**Background**
Livestock farms patrol their houses daily to find sick animals and foul air, and disinfect them between visits. Both jobs expose people to ammonia and chemicals. A farm equipment maker wants an agricultural spraying robot that drives itself through a house, inspects it and sprays disinfectant mist.

**Goals**
- Carry 32 litres of disinfectant. Spray at least 2 l/min, with mist reaching 3 m.
- Aim the mist over 120° sideways, and from 25° below level to 40° above.
- Read animal temperatures from 30 to 45 °C. Measure air temperature, humidity, carbon dioxide, methane and sulphur dioxide.
- Travel at 1.2 m/s and patrol for 6 hours per charge.
- Let one person change the battery in ten minutes. The battery may weigh 15 kg.

**Constraints**
- 100 robots a year.
- At most 950 mm wide and 1,500 mm high in any working position. Dry mass at most 130 kg.
- Turn within a 4 m circle, climb 1 in 8 and clear 90 mm.
- Keep every wheel on the floor when one side runs over a 35 mm rise.
- The base must carry 150 kg on top, so that it can serve other equipment.
- 24 V supply, to suit the farms' chargers.
- Wet, dusty, corrosive houses at 0 to 40 °C, cleaned with a hose.
- An emergency stop in plain sight and reach, to ISO 13850.
- Factory cost at most €15,000. Tooling at most €50,000 in all.
- The maker has machining, fabrication, printing, finishing and electronics assembly in house. Regional suppliers offer casting, forging, moulding, extrusion, composites, rubber and gear work.

---

**1. What the floor and the load ask for**

The base weighs about 80 kg, so with 150 kg on top the worst case is 230 kg, or about 560 N per wheel with the load centred. Climbing 1 in 8 with 3 % rolling drag takes 230 × 9.81 × 0.154 = 347 N. On two driven wheels of 330 mm diameter that is 29 N·m each.

**2. Steered wheels, because skidding costs five times the torque**

Four fixed wheels steered by skidding would need no linkage. With friction of 0.7 and a 650 mm wheelbase, turning on the spot takes 0.7 × 2,256 × 0.325 = 513 N·m. Over the 605 mm track that is 140 N·m per side, against 29 N·m for the climb. I therefore drive the rear wheels and steer the front ones.

- **Drive.** Each rear wheel has a 400 W servo with a brake and a 35:1 planetary reducer: 1.27 × 35 × 0.93 = 41 N·m. At 3,000 rpm the robot does 1.48 m/s.
- **Wheel bearings.** A hub on two 6005 bearings carries the wheel, so the reducer's shaft carries torque only.
- **Steering.** One 200 W servo and a 50:1 worm reducer give 21 N·m, and 55 N·m at peak. At a standstill the front tyres twist on the floor. With friction of 0.7 acting some 35 mm out, they ask for 2 × 560 × 0.7 × 0.035 = 27 N·m, so steering draws on the peak for a moment.
- **Linkage.** Two tie rods share one pin on a 56 mm arm. At 32° of lock the inner wheel turns 33° and the outer 25°. The outer tyre then sweeps a circle of about 3.4 m.

**3. One rocking axle keeps four tyres down**

Springs at each wheel would do this too, but they add four sets of links and let the sensors sway. Instead the front beam rocks ±4° on a 20 mm pin, which lets one wheel rise 605 × sin 4° = 42 mm. The steering gear rides on the beam, so a bump does not steer.

The beam is a 40 × 50 × 3 hollow section. At the pivot hole its modulus is about 6,350 mm³, so 560 N at 302.5 mm gives 27 MPa. A threefold shock gives 80 MPa, which suits S235.

**4. A welded tub below, a bolted frame above**

The hull is laser-cut S235: 2.66 mm sides and 4.76 mm bulkheads, welded and then powder-coated as one. Stamped or cast hulls would use up the tooling budget at 100 a year. Two cross webs stiffen the sides where the rear axle tubes bolt on.

The upper frame is 20 mm slotted aluminium profile on two rails 230 mm apart. Slot nuts let other equipment be fitted without new holes. Decks, gussets and tank cradles are laser-cut 5052, which keeps weight down high up.

**5. Liquid at the sides, not on the deck**

One 32-litre tank spread over the 410 × 716 deck would be about 110 mm deep. It would lift the turret by as much and put the liquid's centre near 710 mm. Two 16-litre tanks beside the frame bring it down to about 520 mm and leave the deck free. The cradles round them set the width at 836 mm.

The tanks are rotationally moulded polypropylene. Blow moulding is faster, but its tool is hard to pay for with 200 tanks a year. Each tank has its own diaphragm pump, in a base under a step in the tank.

**6. Mist thrown backwards**

The cannon stands at the rear and aims about the rear, so the robot drives out of its own mist and the lidar at the front stays drier. A turret that turns without end would need a rotary joint for hose and leads. The brief asks for only 120°, so ±67.5° with a looped hose will do.

- **Spray.** A 120 mm, 48 W fan blows through a cone into the barrel. Four 0.8 mm jets at 4 bar pass about 2.4 l/min.
- **Tilt.** About 4 kg lies some 150 mm above the axis. At 45° that asks for 4 × 9.81 × 0.15 × 0.71 = 4.2 N·m. The stepper and worm give 0.4 × 50 × 0.45 = 9 N·m.
- **Pan.** Inertia, friction, the looped hose and leads and a sloping floor resist it. The drive gives 0.22 × 50 × 0.45 = 5 N·m.
- **Holding.** Spur gears waste less power but need a brake. The single-start worms have a lead angle of only 4.8°, so they lock themselves at rest. Whether vibration makes them creep is to be tested; if so, the motors need brakes.
- **Knocks.** A friction limiter in each wheel slips at 13 N·m, before a blow to the barrel breaks teeth: 13 / 0.025 = 520 N puts about 130 MPa on a tooth's root, and CuSn12 breaks near 260 MPa.

The barrel and cone are moulded in polypropylene, which stands up to disinfectant. Their tools are the hardest to justify at this volume. A printed cone is the fallback if the tooling limit bites.

**7. Keeping hose water and current apart**

A splash wall separates the open steering bay from the power electrics. Most of these stand on a gasketed belly pan that comes off with the drivers on it. The computer sits in a welded aluminium box with two gasketed lids. Cables leave through glands. Turret power and data run up the hollow pan spindle, while the hose and the fan and camera leads loop outside.

The 24 V, 60 Ah battery slides in from the rear onto guide pins and two contact pins, so nobody handles power lugs. Pressing a stop button removes drive torque, applies the brakes and drops the contactor for pumps, fan and turret.

**8. How the pieces are made**

- Flat and bent sheet: laser and press brake, with no part-specific tools.
- Hubs, bearing carriers and turret housings: turned or milled, because bearings need true seats.
- Profiles and bars: sawn, drilled and tapped. The cannon body's ribbed section needs an extrusion die of its own.
- Rims: spun. Hub caps: moulded, 400 a year.
- Driver box, bumpers and grips: sintered nylon.
- Bought: motors, reducers, worm wheels, limiters, bearings, seals, tyres, battery, electronics, sensors, pumps, valves and fan.

**9. Assembly and service**

1. Weld and coat the hull and front axle. Pin the axle into the hull.
2. Fit the rear drives, knuckles, tie rods and steering gear. Shims take up the error of the welded forks.
3. Close the bottom with the belly pan, then fit covers, rails, battery and wheels.
4. Build the frame with its boxes on the bench and set it on the rails.
5. Add decks, turret and lidar, then tanks, cradles, the computer box's lids, gussets and the two open stop buttons.
6. Add the cannon and thermal camera. Test with water.

For a battery change, four screws free the door and four free the battery.

**10. Check against the brief**

| Target | Verdict |
|---|---|
| 32 l | Met as drawn, with little to spare: 2 × 16 l, filled almost to the necks; 1 mm more wall would take about 0.5 l from each, so its tolerance must be agreed with the moulder |
| 2 l/min, 3 m reach | About 2.4 l/min calculated; both to be tested |
| Aim | Met: 135° in all, −30° to +45° |
| Temperature and air readings | The thermal camera covers 30 to 45 °C; the air transmitter senses all five quantities, but its ranges are still to be specified; to be tested in a house |
| 1.2 m/s | Met: 1.48 m/s |
| 6 h patrol | To be tested: 1,440 Wh at about 150 W suggests 9 h without spraying |
| Battery | 12.5 kg, met; ten minutes to be tested |
| 950 mm wide | Met with no lance parked: 836 mm, or about 852 mm with the cannon swung out and dipped |
| 1,500 mm high | Met: about 1,316 mm at full upward tilt |
| 130 kg dry | Met on estimate: budget 108 kg, but the pieces add up nearer 117 kg |
| 4 m circle | Met: about 3.4 m |
| 1 in 8 | Torque met; grip on wet floors to be tested, since only two wheels drive |
| 90 mm clearance | 104 mm under the rear axle flanges with the tyres at full diameter; met if they sag less than 14 mm under 230 kg, which is to be measured |
| 35 mm rise | Met: 42 mm |
| 150 kg on top | Beam calculated; whole base to be load-tested |
| 24 V | Met on board; the farms must still say whether their chargers suit a lithium battery and its 10 A charging breaker |
| Hose cleaning, corrosion, 0 to 40 °C | To be tested |
| Emergency stop | Missed from straight ahead, where the tanks hide both open buttons, until one is added at the front; met from the sides and the rear: an open button on each side at the rear; ISO 13850 to be assessed |
| Cost and tooling | Not costed: pieces and tools must be quoted before release; served by laser-cut sheet, stock profile, bought drives and rotationally moulded tanks |

The tanks hide the two stop buttons on the cover's slopes. Two more therefore stand in the open at the rear, one on each side, 418 − 247 = 171 mm in from the robot's widest point. With the left one alone, a person on the right would have to reach 418 + 247 = 665 mm across the robot. From straight ahead the tanks hide these two as well. That stays open: a button at the front must be added, and isn't in the model yet.

design.py (build123d, millimetres) builds the pieces and their assembly, and ends with product, the parts list, where each made piece names the folder of its shop programs. Its other words: bodies: what moves as one, the first standing still; joins: how the copies of a body hold; joints: a tree, each at 0 in the pose drawn; stops: copies that meet at the end of a range; loops: pins that close a linkage; couples: gears, screws, belts and cables; rolls: how it runs on the floor; cables: drawn only; order: each copy with the way it comes from, and how far; show: about six seconds of the product at work; along: threaded on before the wire is fixed; carries: the load of its use; yearly: how many are made in a year; spec: the ratings, loads, sizes and flows of such a product; drives: what moves each axis; tools: tool points with their payload; unit: two parts of one bought reducer or screw. Part 1 of 5:

FILE: design.py
"""Inspection and disinfection robot: an Ackermann chassis, a slotted frame, two tanks and a mist cannon on a pan-tilt turret."""
from collections import defaultdict
from contextlib import contextmanager
from math import acos, asin, atan2, cos, degrees, hypot, pi, radians, sin, sqrt, tan
from typing import NamedTuple

from build123d import *


# Stock sheet and plate
SKIN, LIGHT, SHEET, PLATE = 1.52, 1.9, 2.66, 3.04
THICK, HEAVY, SLAB, BLOCK = 4.76, 6.35, 7.94, 9.53
EDGE_BREAK = 0.3  # on cut edges that a hand meets

# Fits, on the diameter
HOUSING_FIT, SMALL_FIT, SHAFT_FIT, SLIDE_FIT = 0.02, 0.006, 0.01, 0.02  # a bearing's seat is N7, or K6 under 30; a tight shaft is k5, a sliding one g6
DIAMOND_SHANK, DIAMOND_SHANK_L, DIAMOND_FIT = 3, 2.5, 0.015  # a diamond pin's r6 shank is tight in a reamed H7 hole
DIAMOND_HEAD, DIAMOND_HEAD_L, DIAMOND_LAND, DIAMOND_ROOM = 3.97, 6.7, 1, 7  # its head is shut in between its shoulder and the floor of a hole 7 deep
PIN_SEATS = (4, DIAMOND_SHANK)  # for a dowel and its diamond pin
SQUEEZED = 0.8  # what is left of a flat gasket's thickness
FOAM, FOAM_GAP = 3, 2  # a foam gasket, and the sleeves that set its squeeze

# Wheels
WHEELBASE, TRACK = 650, 605
AXLE_Y = WHEELBASE / 2
TYRE_D, TYRE_W, TREADS = 330, 130, 18
AXLE_Z = TYRE_D / 2
RIM_R, RIM_HALF_W, RIM_LIP_R = 76, 52, 87
CARRIER_X = 240  # the face that a bearing carrier is screwed to
WHEEL_Z = TRACK / 2 - CARRIER_X  # the wheel's middle, from that face
HUB_END, HUB_PILOT, WHEEL_PCD, CAP_PCD = 82, 40, 80, 30
HUB_BORE, HUB_PLUG_H, HUB_PLUG_WALL, HUB_PLUG_FIT, HUB_PLUG_SUNK = 20, 5, 1, 0.15, 1  # a cup plug shuts the hollow hub against wash water
SERVO, SERVO_PILOT, SERVO_PCD, SERVO_SHAFT = 60, 50, 70, 14  # 60 mm servo flange
TUBE_WALL, TUBE_PCD, REDUCER_L, DRIVE_RATIO = 8, 108, 82, 35

# Hull and covers
HULL_X, HULL_LOW, HULL_FRONT, HULL_REAR = 128, 118, -454, 468
COVER_X, COVER_Z, COVER_SLOPE, WING_X = 130, 365, 27, 215
HULL_TOP, HULL_IN, FLOOR_Z, FLANGE_X = COVER_Z - SKIN, HULL_X - SHEET, HULL_LOW + SHEET, 100
FLOOR_FRONT, NOSE_Y, CHIN_X, CHIN_Z = -290, -478, 106, 163
WALL_Y, PAN_Z = -125, HULL_LOW - FOAM_GAP  # the splash wall between the steering and the electrics, and the belly pan's top
BATTERY_W, BATTERY_L, BATTERY_H, BATTERY_Z = 150, 420, 125, 213
RAIL_X, RAIL_W, RAIL_H, RAIL_FRONT, RAIL_REAR = 115, 40, 16, -360, 388
RAIL_SCREWS_Y = (-270, -60, 110, 300)
STOP_BUTTON_X, STOP_BUTTON_Y = 167, 150
DECK_STOP = (247, 295, 628)  # the left one of two open stop buttons, clear of tanks and frame

# Front axle and steering, inside the hull and the front wheels
KINGPIN_X, BEAM_X, BEAM_W, BEAM_H, BEAM_Z = 200, 170, 40, 50, 148
PIVOT_Z, PIVOT_FRONT, PIVOT_L, ROCK = BEAM_Z + BEAM_H / 2, -348, 76, 4  # the beam rocks 4 degrees each way: one wheel climbs 42
KNUCKLE_W, KNUCKLE_H, BUSH_FLANGE, SHIM = 36, 44, 1.9, 1
STEER_Y, STEER_PLATE_Z, STEER_RATIO, STEER_RANGE = -332, 238, 50, 32
ARM_PIN, PITMAN_L = (35, -63), 56  # both rods share the pitman's one pin; at full lock the inner wheel turns 33 degrees and the outer 25
ROD_Z, BALL_W, ROD_END_REACH, ROD_SPACER = 202, 14, 30, 4
ROD_SPAN = hypot(KINGPIN_X + ARM_PIN[0], -AXLE_Y + ARM_PIN[1] - STEER_Y + PITMAN_L, BALL_W / 2)
GEAR_H, GEAR_CENTRES, GEAR_FLANGE, GEAR_PCD = 78, 40, 70, 75  # size 40 worm reducer

# Frame: profile 20 with slot 6
BAR, SLOT_DEPTH = 20, 6.1
FRAME_Z = COVER_Z + RAIL_H
RING_X, RING_Z, RING_FRONT, RING_REAR = 195, 640, -331, 365
HANGERS_Y, SIDE_RAILS_Z = (-149, 200), (425, 500)
DECK_Z = RING_Z + BAR / 2
UPPER_X, UPPER_FRONT, UPPER_REAR = 163, -319, 356
UPPER_TOP = DECK_Z + SHEET + BAR
SHELF_Y, SHELF_Z = -483, 602
LIDAR_Y, AIR_SENSOR_Y = -429, -207
GUSSET_ROOT, GUSSET_RUN = 15, 116
CONTROL_W, CONTROL_L, CONTROL_H, CONTROL_Y, MOUNT_H = 190, 150, 205, -244, 20
DRIVER_BOX_W, DRIVER_BOX_L, DRIVER_BOX_Y = 144, 146, 297
DRIVER_BOX_H = (24, 52, 30)  # base, wall, lid
SPRAYER_BOARD, SPRAYER_HOLES = (108, 100), (98, 90)

# Tanks: x from the neck's axis outward, z from the tank's foot
TANK_X, TANK_Y, TANK_Z = 314, 25, 280
TANK_H, TANK_BACK, TANK_BELLY, TANK_WALL = 462, -88, 97, 4
STEP_X, STEP_Z = -10, 240
NECK_D, NECK_TOP, NECK_PITCH, CAP_D, CAP_H = 100, 497, 3, 126, 28
BASE_BACK, BASE_HALF = RING_X + BAR / 2 - TANK_X, 147
CRADLE_X = 415

# Turret
TURRET_Y, PAN_POSE, PAN_RANGE = 253, 40, 67.5
TILT_Z, TILT_POSE, TILT_RANGE = 890, 10, (-30, 45)  # a pin stops it 2 degrees further, short of the drum
FOOT_W, FOOT_PITCH, NECK_R, PEDESTAL_TOP = 118, 94, 43.5, 724
FOOT_Z = UPPER_TOP + THICK
DRUM_D, DRUM_WALL, DISH_Z, DISH_FLOOR, DISH_RIM = 172, 3, 725, 764, 782
LID_Z, LID_H = 859, 11
MODULE, TEETH, WORM_D, WHEEL_W = 1, 50, 12, 10
LIMITER_D, LIMITER_SEAT, LIMITER_ENDS, POLE_RING_H = 45, 35, (-17, 13), 5  # sintered linings, set in the mesh's grease to slip at 13 N m
CENTRES = (MODULE * TEETH + WORM_D) / 2
PAN_WORM_Z = DISH_FLOOR + POLE_RING_H - LIMITER_ENDS[0]
STEPPER, STEPPER_HOLES, STEPPER_FACE = 42, 31, 31  # NEMA 17
MOTOR_PILOT, PILOT_H, STEPPER_SHAFT = 22, 2, 5  # NEMA 17
THRUST_SEAT, TAIL_SEAT, TAIL_RELIEF, TAIL_Z, TAIL_END = 22 - SMALL_FIT, 13 - SMALL_FIT, 10, 15, 20  # for the worm's bearings
THRUST_LIP, THRUST_Z = 19, (-27, -21)  # the 6900 lies between the seat's lip and a ring on the motor's pilot, and takes the thrust both ways
PILLAR_R, STOP_R = 74, 35
TURRET_BOARD, TURRET_HOLES, TURRET_BOARD_X = (44, 76), (36, 68), -48
HUMP_X, TILT_SHAFT_L, BRACKET_Z = 52, 116, 46
SPINDLE_END_R, TILT_SHAFT_R = (20 - SLIDE_FIT) / 2, (20 + SHAFT_FIT) / 2

# Cannon: z along the barrel, from the tilt axis
BODY_AF, BODY_FLAT, BODY_PORT, BODY_REAR, BODY_FRONT = 170, 52, 64, -66, 122
BARREL_Z = BRACKET_Z + PLATE + BODY_AF / 2
BARREL_ROOT, BARREL_TIP, MUZZLE, NOZZLE_Z = 95, 82, 428, 392
FAN, FAN_PITCH, FAN_H, FAN_BORE = 120, 105, 38, 116  # 120 mm fan
CAMERA_AT, BALL_Z, HEAD_H, FRONT_CAMERA_DIP = 6, 27, 46, 20

X, Y, Z = Vector(1, 0, 0), Vector(0, 1, 0), Vector(0, 0, 1)
SIDES = (1, -1)
ON_BASE = (Align.CENTER, Align.CENTER, Align.MIN)
PITCH = {3: 0.5, 4: 0.7, 5: 0.8, 6: 1, 8: 1.25, 10: 1.5, 12: 1.75}
CLEAR = {3: 3.4, 4: 4.5, 5: 5.5, 6: 6.6, 8: 9, 10: 11}
CLINCH_HOLE = {4: 5.4, 5: 6.4, 6: 8.7}


# ---------------------------------------------------------------- features

def at(point, up=Z, x=None):
    return Location(Plane(Vector(point), x_dir=x, z_dir=up) if x else Plane(Vector(point), z_dir=up))


def circle_of(d, count, start=0):
    return [(d / 2 * cos(a := radians(start + 360 * k / count)), d / 2 * sin(a)) for k in range(count)]


def corners(w, h, x=0, y=0):
    return [(x + i * w / 2, y + j * h / 2) for i, j in ((1, 1), (-1, 1), (-1, -1), (1, -1))]


def rounded(points, r):
    return [(*p, r) for p in points]


def both_sides(half):
    """A symmetric outline from its half on the plus side of the first coordinate."""
    return half + [(-p[0], *p[1:]) for p in reversed(half) if p[0]]


def path(points):
    """The lines (a, b) and arcs (a, middle, b) of a closed outline. A third number rounds a corner, or chamfers it if negative."""
    turns = []
    for before, here, after in zip(points[-1:] + points[:-1], points, points[1:] + points[:1]):
        p, r = Vector(*here[:2]), here[2] if len(here) > 2 else 0
        u, v = (Vector(*before[:2]) - p).normalized(), (Vector(*after[:2]) - p).normalized()
        half = acos(max(-1, min(1, u.dot(v)))) / 2
        if r > 0:
            turns.append((p + u * (r / tan(half)), p + (u + v).normalized() * (r / sin(half) - r), p + v * (r / tan(half))))
        else:
            turns.append((p - u * r, p - v * r) if r else (p,))
    runs = []
    for turn, following in zip(turns, turns[1:] + turns[:1]):
        runs += [turn] * (len(turn) > 1) + [(turn[-1], following[0])] * ((turn[-1] - following[0]).length > 1e-6)
    return runs


def outline(points, plane=Plane.XY):
    edges = [Edge.make_line(*run) if len(run) == 2 else Edge.make_three_point_arc(*run) for run in path(list(points))]
    with BuildSketch(plane) as sketch:
        add(Face(Wire(edges)))
    return sketch.sketch


def turn(section, mode=Mode.ADD):
    """Revolves a section of (r, z) about z."""
    revolve(outline(section, Plane.XZ), Axis.Z, mode=mode)


def prism(points, z0, z1, plane=Plane.XY, mode=Mode.ADD):
    extrude(outline(points, plane.offset(z0)), z1 - z0, dir=plane.z_dir, mode=mode)


def block(w, h, z0, z1, x=0, y=0, r=0, mode=Mode.ADD):
    prism(rounded(corners(w, h, x, y), r), z0, z1, mode=mode)


def rod(d, start, way, length, mode=Mode.ADD):
    with Locations(at(start, way)):
        Cylinder(d / 2, length, align=ON_BASE, mode=mode)


def disc(d, z0, z1, x=0, y=0, mode=Mode.ADD):
    rod(d, (x, y, z0), Z, z1 - z0, mode)


def ring(bore, d, z0, z1, edge=0):
    return [(bore / 2, z0, -edge), (d / 2, z0, -edge), (d / 2, z1, -edge), (bore / 2, z1, -edge)]


class Bore(NamedTuple):
    """A drilled hole. kind: "" or "drill" (drill point), "flat" (flat floor), "ream", "tap" or "sink" (for a countersunk screw of size)."""
    at: tuple
    along: Vector
    d: float
    depth: float
    kind: str = ""
    size: float = 0  # a tap's pitch, if it is not coarse

    @property
    def pitch(self):
        return self.size or PITCH[self.d]

    @property
    def drill(self):
        return round(self.d - self.pitch + 0.01, 1) if self.kind == "tap" else round(self.d - (0.2 if self.d < 13 else 0.5), 1) if self.kind == "ream" else self.d

    @property
    def drilled(self):
        return self.depth + (3 * self.pitch if self.kind == "tap" else 0.5 if self.kind == "ream" else 0)

    def section(self):
        r, core = self.d / 2, self.drill / 2
        mouth = [(1.12 * self.size, 0), (r, 1.12 * self.size - r)] if self.kind == "sink" else [(r, 0)]
        pilot = [(core, self.depth), (core, self.drilled)] if core < r else []
        return [(0, 0), *mouth, (r, self.depth), *pilot, (0, self.drilled + (0 if self.kind == "flat" else 0.6 * core))]


def drill(bores):
    add([Solid.revolve(outline(b.section(), Plane.XZ).face(), 360, Axis.Z).moved(at(b.at, b.along)) for b in bores], mode=Mode.SUBTRACT)


def bores(points, z, way, d, depth, kind="", size=0):
    return [Bore((x, y, z), way, d, depth, kind, size) for x, y in points]


def keyseat(r, width, depth, z0, z1):
    """A seat for a DIN 6885 A key, on the +x side of a shaft."""
    prism(rounded(corners(width, z1 - z0, 0, (z0 + z1) / 2), width / 2), r - depth, r + 1, Plane.YZ, Mode.SUBTRACT)


# ---------------------------------------------------------------- sheet metal

def xy(z, points):
    return [(p[0], p[1], z, *p[2:]) for p in points]


def xz(y, points):
    return [(p[0], y, *p[1:]) for p in points]


def yz(x, points):
    return [(x, *p) for p in points]


def holes(points, d, kind=""):
    return [(p, d, kind) for p in points]


class Panel(NamedTuple):
    """One flat of a bent piece, drawn to the mould lines. A fourth number rounds a corner."""
    corners: list
    holes: list = []
    windows: list = []
    slots: list = []  # (end, end, width)

    def edges(self):
        points = [Vector(*p[:3]) for p in self.corners]
        return list(zip(points, points[1:] + points[:1]))

    def normal(self):
        return sum((a.cross(b) for a, b in self.edges()), Vector()).normalized()


class Bend(NamedTuple):
    parent: int
    child: int
    start: Vector
    end: Vector
    out: Vector  # from the parent toward the bend
    on: Vector  # from the bend into the child
    angle: float  # in radians; positive toward the side where the metal lies
    setback: float


class Sheet:
    """Panels that share edges, bent with an inside radius of one thickness. The metal lies toward `side` of the first panel."""

    def __init__(self, t, side, *panels):
        self.t, self.panels, self.bends, self.trims = t, panels, [], defaultdict(list)
        normal, (a, b) = panels[0].normal(), max(panels[0].edges(), key=lambda e: round((e[1] - e[0]).length, 3))
        self.planes = [Plane(a, b - a, normal if normal.dot(side) > 0 else -normal)]
        for child in range(1, len(panels)):
            self.hinge(child)

    def hinge(self, child):
        for parent in range(child):
            for a, b in self.panels[parent].edges():
                way = (b - a).normalized()
                for c, d in self.panels[child].edges():
                    spans = [(0, (b - a).length), sorted(((c - a).dot(way), (d - a).dot(way)))]
                    low, high = max(s[0] for s in spans), min(s[1] for s in spans)
                    if max((p - a).cross(way).length for p in (c, d)) > 1e-3 or high - low < 1:
                        continue
                    up, out = self.planes[parent].z_dir, way.cross(self.panels[parent].normal())
                    on = self.panels[child].normal().cross((d - c).normalized())
                    angle = atan2(on.dot(up), on.dot(out))
                    setback = self.t * (2 if angle > 0 else 1) * tan(abs(angle) / 2)
                    start, end = a + way * low, a + way * high
                    self.bends.append(Bend(parent, child, start, end, out, on, angle, setback))
                    self.planes.append(Plane(start, on, up * cos(angle) - out * sin(angle)))
                    for k, inward, span in zip((parent, child), (-out, on), spans):
                        self.trims[k].append([start, end, end + inward * setback, start + inward * setback])
                        for p, beyond, rest in ((start, -way, low - span[0]), (end, way, span[1] - high)):
                            wide, deep = (self.t, setback + self.t) if rest > 4 * self.t else (rest + 4 * self.t, setback)  # a relief, or an open corner
                            self.trims[k].append([p, p + beyond * wide, p + beyond * wide + inward * deep, p + inward * deep])
                    return
        raise ValueError("a panel shares no edge with those before it")

    def local(self, k, points):
        return [(*tuple(self.planes[k].to_local_coords(Vector(*p[:3])))[:2], *p[3:]) for p in map(tuple, points)]

    def flat(self, k, skip=()):
        """Panel k between its bends, in its own plane."""
        panel = self.panels[k]
        with BuildSketch() as sketch:
            add(outline(self.local(k, panel.corners)))
            for cut in (*self.trims[k], *panel.windows):
                add(outline(self.local(k, cut)), mode=Mode.SUBTRACT)
            for p, q, width in panel.slots:
                a, b = (Vector(v) for v in self.local(k, (p, q)))
                with Locations((a + b) / 2):
                    SlotCenterToCenter((b - a).length, width, degrees(atan2(b.Y - a.Y, b.X - a.X)), mode=Mode.SUBTRACT)
            for p, d, _ in (h for h in panel.holes if h not in skip):
                with Locations(*self.local(k, [p])):
                    Circle(d / 2, mode=Mode.SUBTRACT)
        return sketch.faces().sort_by(SortBy.AREA)[-1]


def cut_edges(sheet, k, solid):
    """The edges of panel k's outline and windows, on both faces; not those of its round holes, nor those where a bend begins."""
    roots = [(b.start + way * b.setback, b.end - b.start) for b in sheet.bends for panel, way in ((b.parent, -b.out), (b.child, b.on)) if panel == k]
    up = sheet.planes[k].z_dir

    def at_bend(middle):
        return any(abs((middle - p).dot(up.cross(run).normalized())) < 0.01 and 0 < (middle - p).dot(run) < run.dot(run) for p, run in roots)

    return [e for e in solid.edges() if abs((e % 0.5).dot(up)) < 0.01 and not e.is_closed and not at_bend(e @ 0.5)]


def fold(sheet, broken=False):
    """Adds the panels and the bends between them to the part being built. A `broken` piece has its cut edges chamfered: it is too large to tumble, and is brushed as a blank."""
    t = sheet.t
    solids = [Solid.extrude(plane.from_local_coords(sheet.flat(k)), plane.z_dir * t) for k, plane in enumerate(sheet.planes)]
    if broken:
        solids = [solid.chamfer(EDGE_BREAK, None, cut_edges(sheet, k, solid)) for k, solid in enumerate(solids)]
    for bend in sheet.bends:
        up, root = sheet.planes[bend.parent].z_dir, bend.start - bend.out * bend.setback
        across = Face(Wire.make_polygon([root, root + bend.end - bend.start, root + bend.end - bend.start + up * t, root + up * t]))
        inward = up if bend.angle > 0 else -up
        solids.append(Solid.revolve(across, abs(degrees(bend.angle)), Axis(root + inward * (2 * t if bend.angle > 0 else t), bend.out.cross(inward))))
    add(solids)


def plate(t, points, holes=(), windows=(), slots=()):
    """A flat piece on z = 0, from outlines and holes in (x, y)."""
    return Sheet(t, Z, Panel(xy(0, points), [((*p, 0), d, kind) for p, d, kind in holes], [xy(0, w) for w in windows], [((*p, 0), (*q, 0), w) for p, q, w in slots]))


def round_gasket(t, bore, d):
    return plate(t, rounded(corners(d, d), d / 2), holes([(0, 0)], bore))


def sheet_part(sheet, countersinks=(), broken=False):
    with BuildPart() as part:
        fold(sheet, broken)
        if countersinks:
            drill(countersinks)
    return part.part


def turned_part(section, drilled=()):
    with BuildPart() as part:
        turn(section)
        if drilled:
            drill(drilled)
    return part.part


# ---------------------------------------------------------------- hull: a welded steel tub

NOSE_SCREWS = [(-436, 272), (-327, 272), (-436, 344)]
CHIN_SCREWS = [(94, 177), (0, 177), (-94, 177), (114, 241), (-114, 241)]
CHIN_LAP_SCREWS = [(s * 55, FLOOR_FRONT + 14) for s in SIDES]
PANEL_SCREWS = [(s * 113, z) for s in SIDES for z in (130, 218, 285, 352)] + [(0, 356)]
BUMPER_X, BUMPER_Z, BUMPER_PITCH = 113, 169, 40
BUMPER_SCREWS = [(s * BUMPER_X, BUMPER_Z + k * BUMPER_PITCH / 2) for s in SIDES for k in SIDES]
BATTERY_MID = BATTERY_Z + BATTERY_H / 2
DOOR_SCREWS = corners(190, 112, 0, BATTERY_MID)
BATTERY_SCREWS = corners(165, 70, 0, BATTERY_MID)
COVER_SCREWS = [(s * RAIL_X, y) for s in SIDES for y in (-431, 440)]
RAIL_SCREWS = [(s * RAIL_X, y) for s in SIDES for y in RAIL_SCREWS_Y]
FLOOR_UNITS = {"Servo driver": [(-68, 120), (0, 120), (68, 120)], "Chassis controller": [(68, -30)], "Contactor": [(-78, -30)], "Fuse box": [(-10, -30)]}
SIDE_UNITS, SIDE_UNIT_AT = {1: "Brake chopper", -1: "Charge guard"}, (423, 154)  # the hull's sides cool them
UNIT_PITCH = {"Servo driver": 110, "Chassis controller": 80, "Contactor": 50, "Fuse box": 60, "Converter": 60, "Network switch": 60, "Terminal block": 36}
UNIT_HOLES = {name: [(0, k * pitch / 2) for k in SIDES] for name, pitch in UNIT_PITCH.items()} | {name: [(k * 23, -21) for k in SIDES] for name in SIDE_UNITS.values()}
FLOOR_SCREWS = [(x + u, y + v) for unit, spots in FLOOR_UNITS.items() for x, y in spots for u, v in UNIT_HOLES[unit]]
SIDE_UNIT_SCREWS = [(SIDE_UNIT_AT[0] + u, SIDE_UNIT_AT[1] + v) for u, v in UNIT_HOLES[SIDE_UNITS[1]]]
TUBE_SCREWS = circle_of(TUBE_PCD, 4, 45)
GLAND_HOLE, SIDE_GLAND = 16.3, (100, 280)
HATCH_X, HATCH_Y, HATCH_RIM = 105, (WALL_Y + 20, 444), 20
HATCH = both_sides([(HATCH_X, y, 6) for y in HATCH_Y])
PAN_SCREWS = [(s * (HATCH_X + HATCH_RIM / 2), y) for s in SIDES for y in (-90, 15, 120, 225, 325, 430)] + [(s * 55, y + k * HATCH_RIM / 2) for s in SIDES for y, k in zip(HATCH_Y, (-1, 1))]
SLEEVE_D, GASKET_HOLE = 7, 6.7
NOTCH_HALF, NOTCH_Z = BEAM_W / 2 + 2, PIVOT_Z + HULL_X * tan(radians(ROCK)) + BEAM_H / 2 / cos(radians(ROCK))  # the notch's top stops the rocking beam


def hull_side(s):
    x, front, rear = s * HULL_X, HULL_FRONT + THICK + 1, HULL_REAR - THICK - 1
    notch = [(-AXLE_Y - NOTCH_HALF, 180), (-AXLE_Y - NOTCH_HALF, NOTCH_Z), (-AXLE_Y + NOTCH_HALF, NOTCH_Z), (-AXLE_Y + NOTCH_HALF, HULL_LOW, -4)]
    web = Panel(yz(x, [(HULL_REAR, HULL_LOW), (HULL_REAR, HULL_TOP), (HULL_FRONT, HULL_TOP), (HULL_FRONT, 226), (-358, 226, 5), (-358, 180), *notch]),
                holes(yz(x, [(AXLE_Y + u, AXLE_Z + v) for u, v in TUBE_SCREWS]), CLINCH_HOLE[6]) + holes(yz(x, NOSE_SCREWS), CLINCH_HOLE[4])
                + holes(yz(x, SIDE_UNIT_SCREWS), CLEAR[4]) + holes(yz(x, [SIDE_GLAND]), GLAND_HOLE),
                [yz(x, rounded(corners(SERVO + 4, SERVO + 4, AXLE_Y, AXLE_Z), 9))])
    flange = Panel(xy(HULL_TOP, [(x, front), (x, rear), (s * FLANGE_X, rear), (s * FLANGE_X, front)]),
                   holes(xy(HULL_TOP, [p for p in RAIL_SCREWS if p[0] * s > 0]), CLINCH_HOLE[6]) + holes(xy(HULL_TOP, [p for p in COVER_SCREWS if p[0] * s > 0]), CLINCH_HOLE[4]))
    return Sheet(SHEET, -s * X, web, flange)


def make_hull_side_left():
    return sheet_part(hull_side(1), broken=True)


def make_hull_side_right():
    return sheet_part(hull_side(-1), broken=True)


def floor_frame():
    """Ahead of the splash wall it floors the steering bay, which drains through the notch and the holes for the driver; behind, it rims the hatch."""
    edge = both_sides([(22, -258, 6), (22, FLOOR_FRONT), (74, FLOOR_FRONT), (80, -272, 4), (92, -272, 4), (98, FLOOR_FRONT), (HULL_IN, FLOOR_FRONT), (HULL_IN, HULL_REAR - THICK)])
    return plate(SHEET, edge, holes(PAN_SCREWS + CHIN_LAP_SCREWS, CLINCH_HOLE[4]) + holes([(s * 100, WALL_Y - 14) for s in SIDES], 12), [HATCH])


def make_floor_frame():
    return sheet_part(floor_frame())


PAN_EDGE = both_sides([(HATCH_X + HATCH_RIM, y + k * HATCH_RIM, 8) for y, k in zip(HATCH_Y, (-1, 1))])


def hull_floor():
    """The belly pan: it hangs flat under the hatch, and comes off with the drivers on it."""
    return plate(LIGHT, PAN_EDGE, holes(FLOOR_SCREWS + PAN_SCREWS, CLEAR[4]))


def make_hull_floor():
    return sheet_part(hull_floor())


def floor_gasket():
    return plate(FOAM, PAN_EDGE, holes(PAN_SCREWS, GASKET_HOLE), [HATCH])


def make_floor_gasket():
    return sheet_part(floor_gasket())


GEAR_Z = STEER_PLATE_Z + HEAVY
WALL_GLANDS = [(x, z) for z in (GEAR_Z + GEAR_H / 2, 330) for x in (-78, -48)]


def splash_wall():
    """Welded all round; the cover is bedded on it, on the rear bulkhead and on the flanges in sealant."""
    under = HULL_TOP - SHEET
    return plate(SKIN, both_sides([(HULL_IN, FLOOR_Z), (HULL_IN, under, SHEET), (FLANGE_X - 0.3, under), (FLANGE_X - 0.3, HULL_TOP)]), holes(WALL_GLANDS, GLAND_HOLE))


def make_splash_wall():
    return sheet_part(splash_wall())


def rear_bulkhead():
    return plate(THICK, both_sides([(HULL_IN, HULL_LOW), (HULL_IN, HULL_TOP)]), holes(PANEL_SCREWS + BUMPER_SCREWS + DOOR_SCREWS + BATTERY_SCREWS, 4, "tap"),
                 [rounded(corners(BATTERY_W + 3, BATTERY_H + 3, 0, BATTERY_MID + 1), 3), rounded(corners(190, 70, 0, 165), 8)])


def make_rear_bulkhead():
    return sheet_part(rear_bulkhead())


def front_bulkhead():
    return plate(THICK, both_sides([(CHIN_X - 4, CHIN_Z + 4), (CHIN_X - 4, 226), (HULL_IN, 226), (HULL_IN, HULL_TOP)]), holes(CHIN_SCREWS, 4, "tap"),
                 [rounded(corners(190, 84, 0, 300), 10), rounded(corners(160, 50, 0, 216), 10)])


def make_front_bulkhead():
    return sheet_part(front_bulkhead())


TRAY_FRONT, POLE_Z, POLE_D, POLE_BEHIND = HULL_REAR - BATTERY_L - 7, BATTERY_MID + 20, 8, 26
POLES = [(s * 16, POLE_Z) for s in SIDES]  # plus and minus
GUIDE_PINS, GUIDE_PIN_D, GUIDE_PIN_L = [(s * 45, BATTERY_Z + 30) for s in SIDES], 12, 36  # they enter 15 before the poles, and carry the battery's nose


def battery_tray():
    """Its front flange carries the guide pins and the poles that the battery slides onto."""
    front, rear, half = TRAY_FRONT, HULL_REAR - THICK, BATTERY_W / 2
    floor = Panel(xy(BATTERY_Z, both_sides([(HULL_IN, front), (HULL_IN, rear)])),
                  windows=[xy(BATTERY_Z, rounded(corners(100, 90, 0, y), 12)) for y in (130, 250, 370)])
    flange = Panel(xz(front, both_sides([(half, BATTERY_Z), (half, BATTERY_Z + 20), (40, POLE_Z + 18, 6)])), holes(xz(front, POLES), 16.3) + holes(xz(front, GUIDE_PINS), CLEAR[8]))
    return Sheet(SHEET, -Z, floor, flange)


def make_battery_tray():
    return sheet_part(battery_tray())


GUIDE_X, GUIDE_H, GUIDE_FLARE = BATTERY_W / 2 + 0.75, 20, (5, 40)


def battery_guide():
    """A rail on edge, on each side of the battery; its mouth flares behind the bulkhead's window."""
    mouth, h = HULL_REAR - THICK - 2, GUIDE_H / 2
    knee = mouth - GUIDE_FLARE[1]
    return Sheet(SHEET, X, Panel(yz(0, [(TRAY_FRONT + 10, -h), (knee, -h), (knee, h), (TRAY_FRONT + 10, h)])),
                 Panel([(0, knee, -h), (GUIDE_FLARE[0], mouth, -h), (GUIDE_FLARE[0], mouth, h), (0, knee, h)]))


def make_battery_guide():
    return sheet_part(battery_guide())


WEB_OFFSET = 48


def axle_web():
    """One on each side of the rear axle ties the hull's sides together."""
    return plate(THICK, both_sides([(HULL_IN, FLOOR_Z), (HULL_IN, BATTERY_Z - SHEET)]), windows=[rounded(corners(200, 54, 0, AXLE_Z), 15)])


def make_axle_web():
    return sheet_part(axle_web())


LEDGE_X, LEDGE_SIZE, LEDGE_SCREWS = 76, (16, BEAM_W, STEER_PLATE_Z - BEAM_Z - BEAM_H), [(0, 12), (0, -12)]
LEDGE_TAPS = bores(LEDGE_SCREWS, LEDGE_SIZE[2], -Z, 6, 14, "tap")
STEER_PLATE_SCREWS = [(s * LEDGE_X, v - AXLE_Y) for s in SIDES for _, v in LEDGE_SCREWS]


def make_steering_ledge():
    """Two stand on the beam: the steering gear rocks with the axle, so that a bump doesn't steer."""
    with BuildPart() as part:
        block(*LEDGE_SIZE[:2], 0, LEDGE_SIZE[2])
        drill(LEDGE_TAPS)
    return part.part


BEAM_WALL, PIVOT_D, PIVOT_BUSH = 3, 32, (20, 26, 20, 3)  # the bush's bore, outside, length and flange
PIVOT_PLATES_Y = (PIVOT_FRONT - PIVOT_BUSH[3] - 0.4, PIVOT_FRONT + PIVOT_L + PIVOT_BUSH[3] + 0.4 + HEAVY)  # their rear faces
PIVOT_GRIP = PIVOT_PLATES_Y[1] - PIVOT_PLATES_Y[0] + HEAVY + 0.6  # its nut seats on the shoulder, and leaves the plates unbent
PIVOT_TUBE = ring(PIVOT_BUSH[1], PIVOT_D - 0.2, 0, PIVOT_L, 0.5)
PIVOT_PIN = [(0, 4), (13, 4, -1), (13, 0), (10.02, 0), (10.02, 1 - HEAVY), (9.98, -HEAVY), (9.98, -PIVOT_GRIP, -0.5), (3.9, -PIVOT_GRIP), (3.9, -2.5 - PIVOT_GRIP), (5, -2.5 - PIVOT_GRIP),
             (5, -16 - PIVOT_GRIP, -1), (0, -16 - PIVOT_GRIP)]
PIVOT_THREAD, PIVOT_WASHER = dict(d=10, pitch=1.5, start=-16 - PIVOT_GRIP, end=-2.5 - PIVOT_GRIP), (10.5, 30, 2.5)


def make_front_beam():
    with BuildPart() as part:
        block(BEAM_W, BEAM_H, -BEAM_X, BEAM_X, r=BEAM_WALL)
        block(BEAM_W - 2 * BEAM_WALL, BEAM_H - 2 * BEAM_WALL, -BEAM_X, BEAM_X, mode=Mode.SUBTRACT)
        rod(PIVOT_D, (BEAM_W / 2, 0, 0), -X, BEAM_W, Mode.SUBTRACT)
    return part.part


def make_pivot_tube():
    return turned_part(PIVOT_TUBE)


def make_pivot_pin():
    return turned_part(PIVOT_PIN)


def pivot_plate():
    """One before the front beam and one behind it span the hull and carry the pivot pin."""
    return plate(HEAVY, both_sides([(25, PIVOT_Z - 22, 15), (HULL_IN, 182), (HULL_IN, 224), (100, 224, 10), (60, PIVOT_Z + 25, 15)]), holes([(0, PIVOT_Z)], PIVOT_BUSH[0], "ream"))


def make_pivot_plate():
    return sheet_part(pivot_plate())


def fork_ear():
    return plate(BLOCK, [(-60, -15), (15, -15, 15), (15, 15, 15), (-60, 15)], holes([(0, 0)], 12, "ream"))


def make_fork_ear():
    return sheet_part(fork_ear())


# ---------------------------------------------------------------- steering

KNUCKLE_FACE, KNUCKLE_FLANGE, KNUCKLE_PLATE = CARRIER_X - KINGPIN_X, 9, 62
KNUCKLE_TOP = PIVOT_Z + KNUCKLE_H / 2 - AXLE_Z
CARRIER_SCREWS = circle_of(SERVO_PCD, 4, 45)
KINGPIN_BORE = [Bore((0, KNUCKLE_TOP, 0), -Y, 16, KNUCKLE_H, "ream")]
KNUCKLE_TAPS = bores(CARRIER_SCREWS, KNUCKLE_FACE, -Z, 5, KNUCKLE_FLANGE, "tap")
KNUCKLE_BOSS = corners(KNUCKLE_W, KNUCKLE_H, 0, KNUCKLE_TOP - KNUCKLE_H / 2)
KNUCKLE_RECESS = 4
NIPPLE_TAP = [Bore((KNUCKLE_W / 2, PIVOT_Z - AXLE_Z, 0), -X, 6, 11, "tap")]  # grease goes in between the bushes


def make_knuckle():
    """z runs out along the wheel's axis, y up along the kingpin."""
    with BuildPart() as part:
        block(KNUCKLE_PLATE, KNUCKLE_PLATE, KNUCKLE_FACE - KNUCKLE_FLANGE, KNUCKLE_FACE)
        prism(KNUCKLE_BOSS, -KNUCKLE_W / 2, KNUCKLE_FACE - KNUCKLE_FLANGE)
        disc(SERVO_PILOT, KNUCKLE_FACE - KNUCKLE_RECESS, KNUCKLE_FACE, mode=Mode.SUBTRACT)
        drill(KINGPIN_BORE + KNUCKLE_TAPS + NIPPLE_TAP)
    return part.part


def steering_arm():
    (x, y), root = ARM_PIN, -KNUCKLE_W / 2
    return plate(SLAB, [(-8, root), (x - 16, y - 12, 11), (x + 12, y - 12, 11), (x + 12, y + 12, 10), (26, -38, 10), (26, root)], holes([ARM_PIN], 10, "tap"))


def make_steering_arm():
    return sheet_part(steering_arm())


KINGPIN_GRIP = BEAM_H + 2 * BLOCK + 1.2  # its nut seats on the shoulder, and leaves the widest fork unbent
KINGPIN = [(0, 5), (10, 5, -1), (10, 0), (6.02, 0), (6.02, 1 - BLOCK), (5.99, -BLOCK), (5.99, -KINGPIN_GRIP, -0.2), (3.1, -KINGPIN_GRIP), (3.1, -2 - KINGPIN_GRIP), (4, -2 - KINGPIN_GRIP),
           (4, -14 - KINGPIN_GRIP, -0.8), (0, -14 - KINGPIN_GRIP)]
KINGPIN_THREAD = dict(d=8, pitch=1.25, start=-14 - KINGPIN_GRIP, end=-2 - KINGPIN_GRIP)
KINGPIN_SEAL = (22, 3.5)  # an O-ring round each bush's flange, between knuckle and fork
KINGPIN_BUSH = [(6.025, BUSH_FLANGE, -0.5), (KINGPIN_SEAL[0] / 2, BUSH_FLANGE), (KINGPIN_SEAL[0] / 2, 0), (8.02, 0), (8.02, -16, -0.5), (6.025, -16)]


def make_kingpin():
    return turned_part(KINGPIN)


def make_kingpin_bush():
    return turned_part(KINGPIN_BUSH)


TIE_ROD_D, TIE_ROD_L = 15, round(ROD_SPAN - 2 * ROD_END_REACH)
TIE_ROD_TAPS = [Bore((0, 0, s * TIE_ROD_L / 2), -s * Z, 10, 24, "tap") for s in SIDES]


def make_tie_rod():
    with BuildPart() as part:
        Cylinder(TIE_ROD_D / 2, TIE_ROD_L)
        drill(TIE_ROD_TAPS)
    return part.part


PITMAN_Z, PITMAN_END = ROD_Z + BALL_W, 12


def pitman_arm():
    return plate(SLAB, both_sides([(19, 19, 18), (19, -10, 10), (PITMAN_END, -26, 10), (PITMAN_END, -PITMAN_L - PITMAN_END, 11)]), holes([(0, 0)], 18, "ream") + holes([(0, -PITMAN_L)], 10, "tap"))


def make_pitman_arm():
    return sheet_part(pitman_arm())


GEAR_SCREWS = circle_of(GEAR_PCD, 4, 45)
POST_D, POST_L, POST_REACH, POST_ANGLE = 16, 28, 46, radians(STEER_RANGE + 2)  # they stop the pitman arm 2 degrees past full lock
POST_OFFSET = PITMAN_END + POST_D / 2
STOP_POSTS = [(s * (POST_REACH * sin(POST_ANGLE) + POST_OFFSET * cos(POST_ANGLE)), POST_OFFSET * sin(POST_ANGLE) - POST_REACH * cos(POST_ANGLE)) for s in SIDES]
SHAFT_FOOT = PITMAN_Z - GEAR_Z
STEERING_SHAFT = [(0, SHAFT_FOOT), (8.98, SHAFT_FOOT, -0.5), (8.98, SHAFT_FOOT + SLAB), (12.5, SHAFT_FOOT + SLAB), (12.5, 0, -0.5), (8.99, 0), (8.99, GEAR_H), (6, GEAR_H),
                  (6, GEAR_H + 1.5), (8.99, GEAR_H + 1.5), (8.99, GEAR_H + 4.5, -0.5), (5, GEAR_H + 4.5), (5, GEAR_H + 20, -0.5), (0, GEAR_H + 20)]
STEERING_KEYSEAT = (8.99, 6, 3.5, 19, 59)


def make_steering_shaft():
    with BuildPart() as part:
        turn(STEERING_SHAFT)
        keyseat(*STEERING_KEYSEAT)
    return part.part


def steering_plate():
    return plate(HEAVY, both_sides([(55, -50, 8), (LEDGE_X + 12, -20, 8), (LEDGE_X + 12, 34, 8), (55, 50, 8)]),
                 holes([(x, y - STEER_Y) for x, y in STEER_PLATE_SCREWS], CLEAR[6]) + holes(GEAR_SCREWS, CLEAR[6], "drill") + holes([(0, 0)], 60.3) + holes(STOP_POSTS, POST_D + 0.2))


def make_steering_plate():
    return sheet_part(steering_plate())


def make_stop_post():
    with BuildPart() as part:
        disc(POST_D, -POST_L, 0)
    return part.part


# ---------------------------------------------------------------- hubs and wheels: z runs outward from the carrier's face

CARRIER_FLANGE, WHEEL_BEARINGS_Z, SEAL_Z = 8, (3, 31), 43
SEAT_R, JOURNAL_R = (47 - HOUSING_FIT) / 2, (25 + SHAFT_FIT) / 2  # for the 6005 bearings
BEARING_CARRIER = [(SEAT_R, -3, -0.4), (24.97, -3, -0.4), (24.97, 0), (43, 0, -0.5), (43, CARRIER_FLANGE, -0.5), (29, CARRIER_FLANGE), (29, 51, -0.5), (SEAT_R, 51, -0.5),
                   (SEAT_R, WHEEL_BEARINGS_Z[1]), (21, WHEEL_BEARINGS_Z[1]), (21, 15), (SEAT_R, 15)]  # seats for two bearings and a seal
CARRIER_HOLES = bores(CARRIER_SCREWS, 0, Z, CLEAR[5], CARRIER_FLANGE)
HUB_FACE, HUB_FLANGE, HUB_GRIP = WHEEL_Z - LIGHT, 8, 30
HUB = [(SERVO_SHAFT / 2, -2, -0.5), (JOURNAL_R, -2, -0.5), (JOURNAL_R, 1.7), (11.95, 1.7), (11.95, 3), (JOURNAL_R, 3), (JOURNAL_R, SEAL_Z), (15, SEAL_Z, -0.5),
       (15, HUB_FACE - HUB_FLANGE), (48, HUB_FACE - HUB_FLANGE, -0.5), (48, HUB_FACE, -0.5),
       (HUB_PILOT / 2 - 0.1, HUB_FACE), (HUB_PILOT / 2 - 0.1, HUB_END, -1), (HUB_BORE / 2, HUB_END, -0.5), (HUB_BORE / 2, HUB_GRIP), (SERVO_SHAFT / 2, HUB_GRIP)]
WHEEL_SCREWS, CAP_SCREWS = circle_of(WHEEL_PCD, 4), circle_of(CAP_PCD, 3, 30)
HUB_HOLES = (bores(WHEEL_SCREWS, HUB_FACE, -Z, 8, HUB_FLANGE, "tap") + bores(CARRIER_SCREWS, HUB_FACE, -Z, 10, HUB_FLANGE)  # the driver reaches the carrier's screws through these
             + bores(CAP_SCREWS, HUB_END, -Z, 4, 10, "tap"))
HUB_KEYWAY = (5, 9.3, -2, HUB_GRIP)
HUB_SPACER = ring(25.2, 30, 15, 31, 0.3)
TUBE_L = CARRIER_X - HULL_X
AXLE_TUBE = [(42, -TUBE_L, -1), (61, -TUBE_L, -0.5), (61, 8 - TUBE_L, -0.5), (45, 8 - TUBE_L), (45, 0, -1), (SERVO_PILOT / 2, 0, -0.5), (SERVO_PILOT / 2, -TUBE_WALL, -0.5),
             (42, -TUBE_WALL)]
AXLE_TUBE_HOLES = bores(CARRIER_SCREWS, 0, -Z, CLEAR[5], TUBE_WALL) + bores(TUBE_SCREWS, -TUBE_L, Z, CLEAR[6], 8)


def make_bearing_carrier():
    return turned_part(BEARING_CARRIER, CARRIER_HOLES)


def keyway(width, reach, z0, z1):
    block(reach, width, z0, z1, x=reach / 2, mode=Mode.SUBTRACT)


def make_hub():
    with BuildPart() as part:
        turn(HUB)
        keyway(*HUB_KEYWAY)
        drill(HUB_HOLES)
    return part.part


def make_hub_spacer():
    return turned_part(HUB_SPACER)


def make_axle_tube():
    return turned_part(AXLE_TUBE, AXLE_TUBE_HOLES)


RIM_BEND, RIM_WELL_R, RIM_SEAT = 4, 61, (15, 41)


def rim_face(depth):
    """The rim half's tyre side (depth 0) or its open side (depth LIGHT), from the middle out; all slopes are 45 degrees."""
    mitre = depth * tan(pi / 8)
    return [(HUB_PILOT / 2, depth), (RIM_WELL_R - mitre, depth, RIM_BEND + LIGHT - depth), (RIM_R - depth, RIM_SEAT[0] + mitre, RIM_BEND + LIGHT - depth),
            (RIM_R - depth, RIM_SEAT[1] + mitre, RIM_BEND + depth), (RIM_LIP_R - depth / sqrt(2), RIM_HALF_W + depth / sqrt(2))]


RIM_SCREWS = circle_of(107, 4, 45)  # they keep the halves shut when an inflated wheel is taken off
RIM_HOLES = bores(WHEEL_SCREWS, 0, Z, CLEAR[8], LIGHT) + bores(RIM_SCREWS, 0, Z, CLEAR[5], LIGHT) + [Bore((0, RIM_R - 8, 28), Y, 8.5, 10)]  # the last takes the valve


def make_rim_half():
    return turned_part(rim_face(0) + rim_face(LIGHT)[::-1], RIM_HOLES)


CAP_FACE, CAP_WALL = 7, 2.5


def make_hub_cap():
    with BuildPart() as part:
        turn([(0, CAP_FACE - CAP_WALL), (54.5, CAP_FACE - CAP_WALL, 1.5), (56.5, -6), (59, -6), (59, -3.5), (56.5, CAP_FACE, 4), (0, CAP_FACE)])
        with Locations(*CAP_SCREWS):
            Cone(4.2, 4.4, CAP_FACE - 1, align=ON_BASE)
        prism(rounded(circle_of(108, 3, 90), 4), CAP_FACE, CAP_FACE + 1)
        prism(rounded(circle_of(84, 3, 90), 2), CAP_FACE, CAP_FACE + 1, mode=Mode.SUBTRACT)
        drill(bores(CAP_SCREWS, CAP_FACE, -Z, CLEAR[4], CAP_FACE))
    return part.part


TYRE_SIDE = [(RIM_LIP_R + 1, RIM_HALF_W + 0.9), (97, 60), (107, 63.5), (118, TYRE_W / 2), (129, 63)]
TREAD = [(139, 58.5), (148, 51), (155, 41), (160, 29), (163.5, 16), (TYRE_D / 2, 5)]
TYRE_WALL, GROOVE_W, GROOVE_DEPTH = 8, 3.4, 3
BEAD_R = RIM_R - 1.6  # the beads are stretched onto the rim


def across(half):
    """A line right across the tyre, from its outer half."""
    return half + [(u, -z) for u, z in reversed(half)]


def make_tyre():
    """13 x 5.00-6; a wave runs across the crown, and short grooves lie between on the shoulders."""
    seat, past = RIM_SEAT[1], TYRE_W / 2 + 2
    casing = TYRE_SIDE + TREAD
    wave = across([(-1, past - 1), (-5, 55), (-13, 43), (-14, 34), (-1, 19), (9, 6)])
    grooves = []
    for line, phase in ((wave, 0.45), (wave[:3], 0.95), (wave[-3:], 0.95)):
        with BuildPart() as groove:
            with BuildSketch(Plane.YZ.offset(RIM_LIP_R)):
                with BuildLine():
                    near, far = (Spline(*[(y + side * GROOVE_W / 2, z) for y, z in line]) for side in SIDES)
                    Line(near @ 0, far @ 0)
                    Line(near @ 1, far @ 1)
                make_face()
            extrude(amount=TYRE_D / 2)
            turn(across([(0, past), (128, past)] + [(r - GROOVE_DEPTH, z) for r, z in TREAD]), Mode.SUBTRACT)
        grooves += [groove.part.rotate(Axis.Z, (k + phase) * 360 / TREADS) for k in range(TREADS)]
    with BuildPart() as part:
        turn(across([(BEAD_R, seat - 0.1), (RIM_R, seat - 0.1), *casing]))
        turn(across([(BEAD_R - 1, seat - TYRE_WALL), (98, 51), (118, TYRE_W / 2 - TYRE_WALL), (142, 45), (TYRE_D / 2 - TYRE_WALL - GROOVE_DEPTH, 16)]), Mode.SUBTRACT)
        add(grooves, mode=Mode.SUBTRACT)
    return part.part


def make_tyre_valve():
    with BuildPart() as part:
        rod(8.8, (0, RIM_R - 0.2, 28), -Y, 9)
        rod(7, (0, RIM_R - 13, 24), Z, 22)
        rod(8, (0, RIM_R - 9, 28), -Y, 6)
    return part.part


# ---------------------------------------------------------------- covers

def slope(s, points):
    """Points (x, y) on the cover's slope of that side."""
    return [(s * p[0], p[1], COVER_Z - (p[0] - COVER_X) * tan(radians(COVER_SLOPE)), *p[2:]) for p in points]


COVER_FRONT, COVER_REAR, WING_Y = -468, HULL_REAR + 4, (196, 450)
PLUG_AT, METER_AT, METER = (26, -402), (-24, -398), (28, 16)
SLOPE_SCREWS = [(142, 455), (191, 442)]
HULL_ANTENNA = (153, 40)  # on the right slope


def cover():
    top = Panel(xy(COVER_Z, both_sides([(55, COVER_FRONT + 12), (68, COVER_FRONT), (COVER_X, COVER_FRONT), (COVER_X, COVER_REAR)])),
                holes(xy(COVER_Z, RAIL_SCREWS), CLEAR[6]) + holes(xy(COVER_Z, COVER_SCREWS), CLEAR[4]) + holes(xy(COVER_Z, [PLUG_AT]), 20.3),
                [xy(COVER_Z, corners(*METER, *METER_AT))])
    edge = [(COVER_X, COVER_FRONT), (149, COVER_FRONT - 6), (178, -259), (175, -150), (175, 85), (202, 112), (202, 180), (WING_X, WING_Y[0]), (WING_X, WING_Y[1]), (COVER_X, COVER_REAR)]
    slopes = [Panel(slope(s, edge), holes(slope(s, [(STOP_BUTTON_X, STOP_BUTTON_Y)]), 22.3) + holes(slope(s, SLOPE_SCREWS), CLEAR[4]) + holes(slope(s, [HULL_ANTENNA] * (s < 0)), GLAND_HOLE))
              for s in SIDES]
    returns = [Panel(slope(s, [(WING_X, y) for y in WING_Y]) + [(s * 135, 466, 232), (s * 135, WING_Y[0], 232)]) for s in SIDES]
    return Sheet(SKIN, -Z, top, *slopes, *returns)


def make_cover():
    return sheet_part(cover(), broken=True)


def nose_guard():
    # the wings end where they clear the press brake's ram
    x, low, top = HULL_X + SKIN, 278, HULL_TOP - 2
    cross = [((s * 27, NOSE_Y, 315 + k * 11), (s * 74, NOSE_Y, 315 + k * 31), 3.5) for s in SIDES for k in SIDES]
    face = Panel(xz(NOSE_Y, both_sides([(x, low), (x, top)])), holes([(0, NOSE_Y, 288)], 7),
                 slots=cross + [((s * u, NOSE_Y, z0), (s * u, NOSE_Y, z1), 5) for s in SIDES for u, z0, z1 in ((117, 302, 328), (112, 345, 352))])
    brow = Panel(xy(top, both_sides([(x - 4, NOSE_Y), (x - 4, HULL_FRONT - 1)])))
    jaw = Panel(xz(NOSE_Y, both_sides([(x - 4, low)])) + xz(HULL_FRONT - 4, both_sides([(108, 260)]))[::-1])
    wings = [Panel(yz(s * x, [(NOSE_Y, low + 4), (NOSE_Y, top - 4), (-270, top - 4), (-270, 292), (-300, 260), (-452, 260)]), holes(yz(s * x, NOSE_SCREWS), CLEAR[4]),
                   slots=[((s * x, y, z), (s * x, y + 34, z + 12), 4) for y, z in ((-455, 296), (-430, 320), (-410, 286), (-385, 310), (-365, 280), (-345, 304))]) for s in SIDES]
    return Sheet(SKIN, Y, face, brow, jaw, *wings)


def make_nose_guard():
    return sheet_part(nose_guard(), broken=True)


def chin_plate():
    y, x, lap = HULL_FRONT, CHIN_X - 4, FLOOR_FRONT - 2
    face = Panel(xz(y, both_sides([(CHIN_X, CHIN_Z), (CHIN_X, 224), (HULL_X - 2, 230), (HULL_X - 2, 256)])), holes(xz(y, CHIN_SCREWS), CLEAR[4]))
    skid = Panel([(x, y, CHIN_Z), (x, lap, HULL_LOW), (-x, lap, HULL_LOW), (-x, y, CHIN_Z)])
    tail = Panel(xy(HULL_LOW, both_sides([(x, lap), (x, lap + 28, 6)])), holes(xy(HULL_LOW, CHIN_LAP_SCREWS), CLEAR[4]))
    cheeks = [Panel(yz(s * CHIN_X, [(y, CHIN_Z + 4), (y, 220), (y + 30, 220), (y + 30, CHIN_Z + 4)])) for s in SIDES]
    return Sheet(SKIN, -Y, face, skid, tail, *cheeks)


def make_chin_plate():
    return sheet_part(chin_plate(), broken=True)


ISOLATOR_AT, BUTTONS_AT, SOCKETS_AT, CHARGE_AT = (68, 176), [(33, 184), (0, 184), (-33, 184)], [(30, 150), (-2, 150)], (-38, 148)
CHARGE_SCREWS = corners(22, 22)
DOOR_W, DOOR_H, DOOR_GAP, GASKET = 204, 148, (178, 130), 4
DOOR_GRIPS = [(62, -67), (-62, -67), (-68, 57)]


def slope_normal(s):
    return Vector(s * sin(radians(COVER_SLOPE)), 0, cos(radians(COVER_SLOPE)))

def under_slope(s, points, depth=SKIN):
    return [(*(Vector(p[:3]) - slope_normal(s) * depth), *p[3:]) for p in slope(s, points)]


def rear_panel():
    y = HULL_REAR + SKIN

    def vent(s, points):
        return [(s * x, y - (x - HULL_X) * 0.25, z) for x, z in points]

    face = Panel(xz(y, both_sides([(HULL_X, HULL_LOW, 4), (HULL_X, HULL_TOP - 1)])),
                 holes(xz(y, PANEL_SCREWS + BUMPER_SCREWS + DOOR_SCREWS), CLEAR[4]) + holes(xz(y, [ISOLATOR_AT, CHARGE_AT]), 20.3) + holes(xz(y, BUTTONS_AT + SOCKETS_AT), 16.3)
                 + holes(xz(y, [(CHARGE_AT[0] + u, CHARGE_AT[1] + v) for u, v in CHARGE_SCREWS]), CLEAR[3]),
                 [xz(y, rounded(corners(*DOOR_GAP, 0, BATTERY_MID), 4))])
    louvres = [(z, min(119 + (z - 232) * 0.88, 186 - (z - 320) * 2)) for z in range(260, 341, 8)]
    wings, tabs = [], []
    for s in SIDES:
        eaves = vent(s, [(abs(x), z) for x, _, z in under_slope(s, [(135, 0), (206, 0)])])
        wings.append(Panel(vent(s, [(HULL_X, 234), (HULL_X, HULL_TOP - 3)]) + eaves + vent(s, [(208, 320), (132, 234)]), slots=[(*vent(s, [(138, z), (end, z)]), 3.5) for z, end in louvres]))
        tabs.append(Panel(eaves + [(x, v - 22, z, 4) for x, v, z in eaves[::-1]], holes(under_slope(s, SLOPE_SCREWS), CLINCH_HOLE[4])))
    return Sheet(SKIN, -Y, face, *wings, *tabs)


def make_rear_panel():
    return sheet_part(rear_panel(), broken=True)


DOOR_HOLES = [(x, z - BATTERY_MID) for x, z in DOOR_SCREWS]


def battery_door():
    return plate(SKIN, rounded(corners(DOOR_W, DOOR_H), 8), holes(DOOR_HOLES, CLEAR[4]))


def make_battery_door():
    return sheet_part(battery_door())


def door_gasket():
    return plate(GASKET, rounded(corners(DOOR_W, DOOR_H), 8), holes(DOOR_HOLES, GASKET_HOLE), [rounded(corners(*DOOR_GAP), 4)])


def make_door_gasket():
    return sheet_part(door_gasket())


def make_door_grip():
    with BuildPart() as part:
        block(36, 10, 0, 9, r=2)
        fillet(part.edges().group_by(Axis.Z)[-1], 1.5)
    return part.part


def make_bumper():
    spots = [(0, k * BUMPER_PITCH / 2) for k in SIDES]
    with BuildPart() as part:
        block(18, 64, 0, 14, r=4)
        chamfer(part.edges().group_by(Axis.Z)[-1], 3)
        drill(bores(spots, 14, -Z, CLEAR[4], 14) + bores(spots, 14, -Z, 8.5, 8, "flat"))
    return part.part


RAIL_SECTION = both_sides([(RAIL_W / 2, 0), (RAIL_W / 2, RAIL_H, -1), (4.1, RAIL_H), (4.1, RAIL_H - 2.5), (8.3, RAIL_H - 2.5), (8.3, 8), (6, 5)])  # slot 8
RAIL_PORTS, RAIL_FLOOR = [(s * 14, 8) for s in SIDES], 5
RAIL_L = RAIL_REAR - RAIL_FRONT
RAIL_HOLES = [b for y in RAIL_SCREWS_Y for b in (Bore((0, RAIL_H, RAIL_REAR - y), -Y, 11, RAIL_H - RAIL_FLOOR, "flat"), Bore((0, RAIL_FLOOR, RAIL_REAR - y), -Y, CLEAR[6], RAIL_FLOOR))]
RAIL_PORT_D = 6


def make_top_rail():
    with BuildPart() as part:
        prism(RAIL_SECTION, 0, RAIL_L)
        for x, y in RAIL_PORTS:
            disc(RAIL_PORT_D, 0, RAIL_L, x, y, Mode.SUBTRACT)
        drill(RAIL_HOLES)
    return part.part


def make_rail_cap():
    with BuildPart() as part:
        prism([(0, 0), (0, 14), (7, 14), (RAIL_H, 7), (RAIL_H, 0)], -RAIL_W / 2, RAIL_W / 2, Plane.YZ)
        for x, y in RAIL_PORTS:
            disc(RAIL_PORT_D - 0.3, -10, 0, x, y)
    return part.part


# ---------------------------------------------------------------- frame

def slotted(width):
    """The outline of a profile 20 high and `width` wide, with a slot 6 at each 20 of its sides."""
    slot = [(-3.1, 0), (-3.1, 1.8), (-5.5, 1.8), (-5.5, 3.4), (-2.8, SLOT_DEPTH), (2.8, SLOT_DEPTH), (5.5, 3.4), (5.5, 1.8), (3.1, 1.8), (3.1, 0)]
    box, points = [Vector(p) for p in corners(width, BAR)], []
    for a, b in zip(box, box[1:] + box[:1]):
        way = (b - a).normalized()
        points.append((a.X, a.Y, -0.8))
        for k in range(round((b - a).length / BAR)):
            points += [tuple(a + way * (BAR * (k + 0.5) + u) + Z.cross(way) * v)[:2] for u, v in slot]
    return points


class Bar(NamedTuple):
    """A length of profile along z. Joint screws cross it from +y at `crossed`, and enter the ends that are `tapped`."""
    length: float
    crossed: tuple = ()
    tapped: tuple = (0, 1)
    width: float = BAR

    def ports(self):
        return [(x, 0) for x in ((0,) if self.width == BAR else (-BAR / 2, BAR / 2))]

    def voids(self):
        return [] if self.width == BAR else [[(-2.4, 8.2), (-2.4, 5.6), (-4.6, 3), (-4.6, -3), (-2.4, -5.6), (-2.4, -8.2), (2.4, -8.2), (2.4, -5.6), (4.6, -3), (4.6, 3), (2.4, 5.6), (2.4, 8.2)]]

    def crossings(self):
        return [b for z in self.crossed for b in (Bore((0, BAR / 2, z), -Y, 9, SLOT_DEPTH, "flat"), Bore((0, BAR / 2, z), -Y, CLEAR[5], BAR))]

    def taps(self):
        return [Bore((0, 0, end * self.length), -Z if end else Z, 5, 14, "tap") for end in self.tapped]


PORT_D, RING_UNDER = 4.2, RING_Z - BAR / 2
BRACE_TOP_SCREW_Y, BRACE_POST_SCREW_Z = -432, 464
BARS = {
    "Front post": Bar(RING_UNDER - FRAME_Z, (SHELF_Z - FRAME_Z,), (1,)),
    "Rear post": Bar(RING_UNDER - FRAME_Z, (), (1,)),
    "Hanger": Bar(RING_UNDER - FRAME_Z - BAR, tuple(z - FRAME_Z - BAR for z in SIDE_RAILS_Z)),
    "Sill": Bar(2 * RING_X + BAR, (BAR / 2, 2 * RING_X + BAR / 2), ()),
    "Side rail": Bar(HANGERS_Y[1] - HANGERS_Y[0] - BAR),
    "Ring side": Bar(RING_REAR - RING_FRONT - BAR, tuple(RING_REAR - BAR / 2 - y for y in HANGERS_Y)),
    "Ring end": Bar(2 * RING_X - BAR, tuple(RING_X - BAR / 2 + s * RAIL_X for s in SIDES)),
    "Shelf arm": Bar(RING_FRONT - SHELF_Y - BAR, (RING_FRONT - BAR / 2 - BRACE_TOP_SCREW_Y,)),
    "Shelf bar": Bar(2 * RAIL_X - BAR),
    "Upper rail": Bar(UPPER_REAR - UPPER_FRONT, (), (), 2 * BAR),
}


def profile(bar, open_ends=False):
    with BuildPart() as part:
        prism(slotted(bar.width), 0, bar.length)
        if open_ends:
            chamfer(part.edges().filter_by(Plane.XY), EDGE_BREAK)
        for x, y in bar.ports():
            disc(PORT_D, 0, bar.length, x, y, Mode.SUBTRACT)
        for void in bar.voids():
            prism(void, 0, bar.length, mode=Mode.SUBTRACT)
        if bar.crossed or bar.tapped:
            drill(bar.crossings() + bar.taps())
    return part.part


def make_front_post():
    return profile(BARS["Front post"])


def make_rear_post():
    return profile(BARS["Rear post"])


def make_hanger():
    return profile(BARS["Hanger"])


def make_sill():
    return profile(BARS["Sill"])


def make_side_rail():
    return profile(BARS["Side rail"])


def make_ring_side():
    return profile(BARS["Ring side"])


def make_ring_end():
    return profile(BARS["Ring end"])


def make_shelf_arm():
    return profile(BARS["Shelf arm"])


def make_shelf_bar():
    return profile(BARS["Shelf bar"])


def make_upper_rail():
    return profile(BARS["Upper rail"], open_ends=True)


DECK_SCREWS = [(s * RING_X, y) for s in SIDES for y in (-290, 25, 320)]
UPPER_SCREWS = [(s * (UPPER_X - BAR / 2), y) for s in SIDES for y in (-280, 180, 320)]
FRONT_DECK_Y, REAR_DECK_Y = (-312, -140), (160, 346)
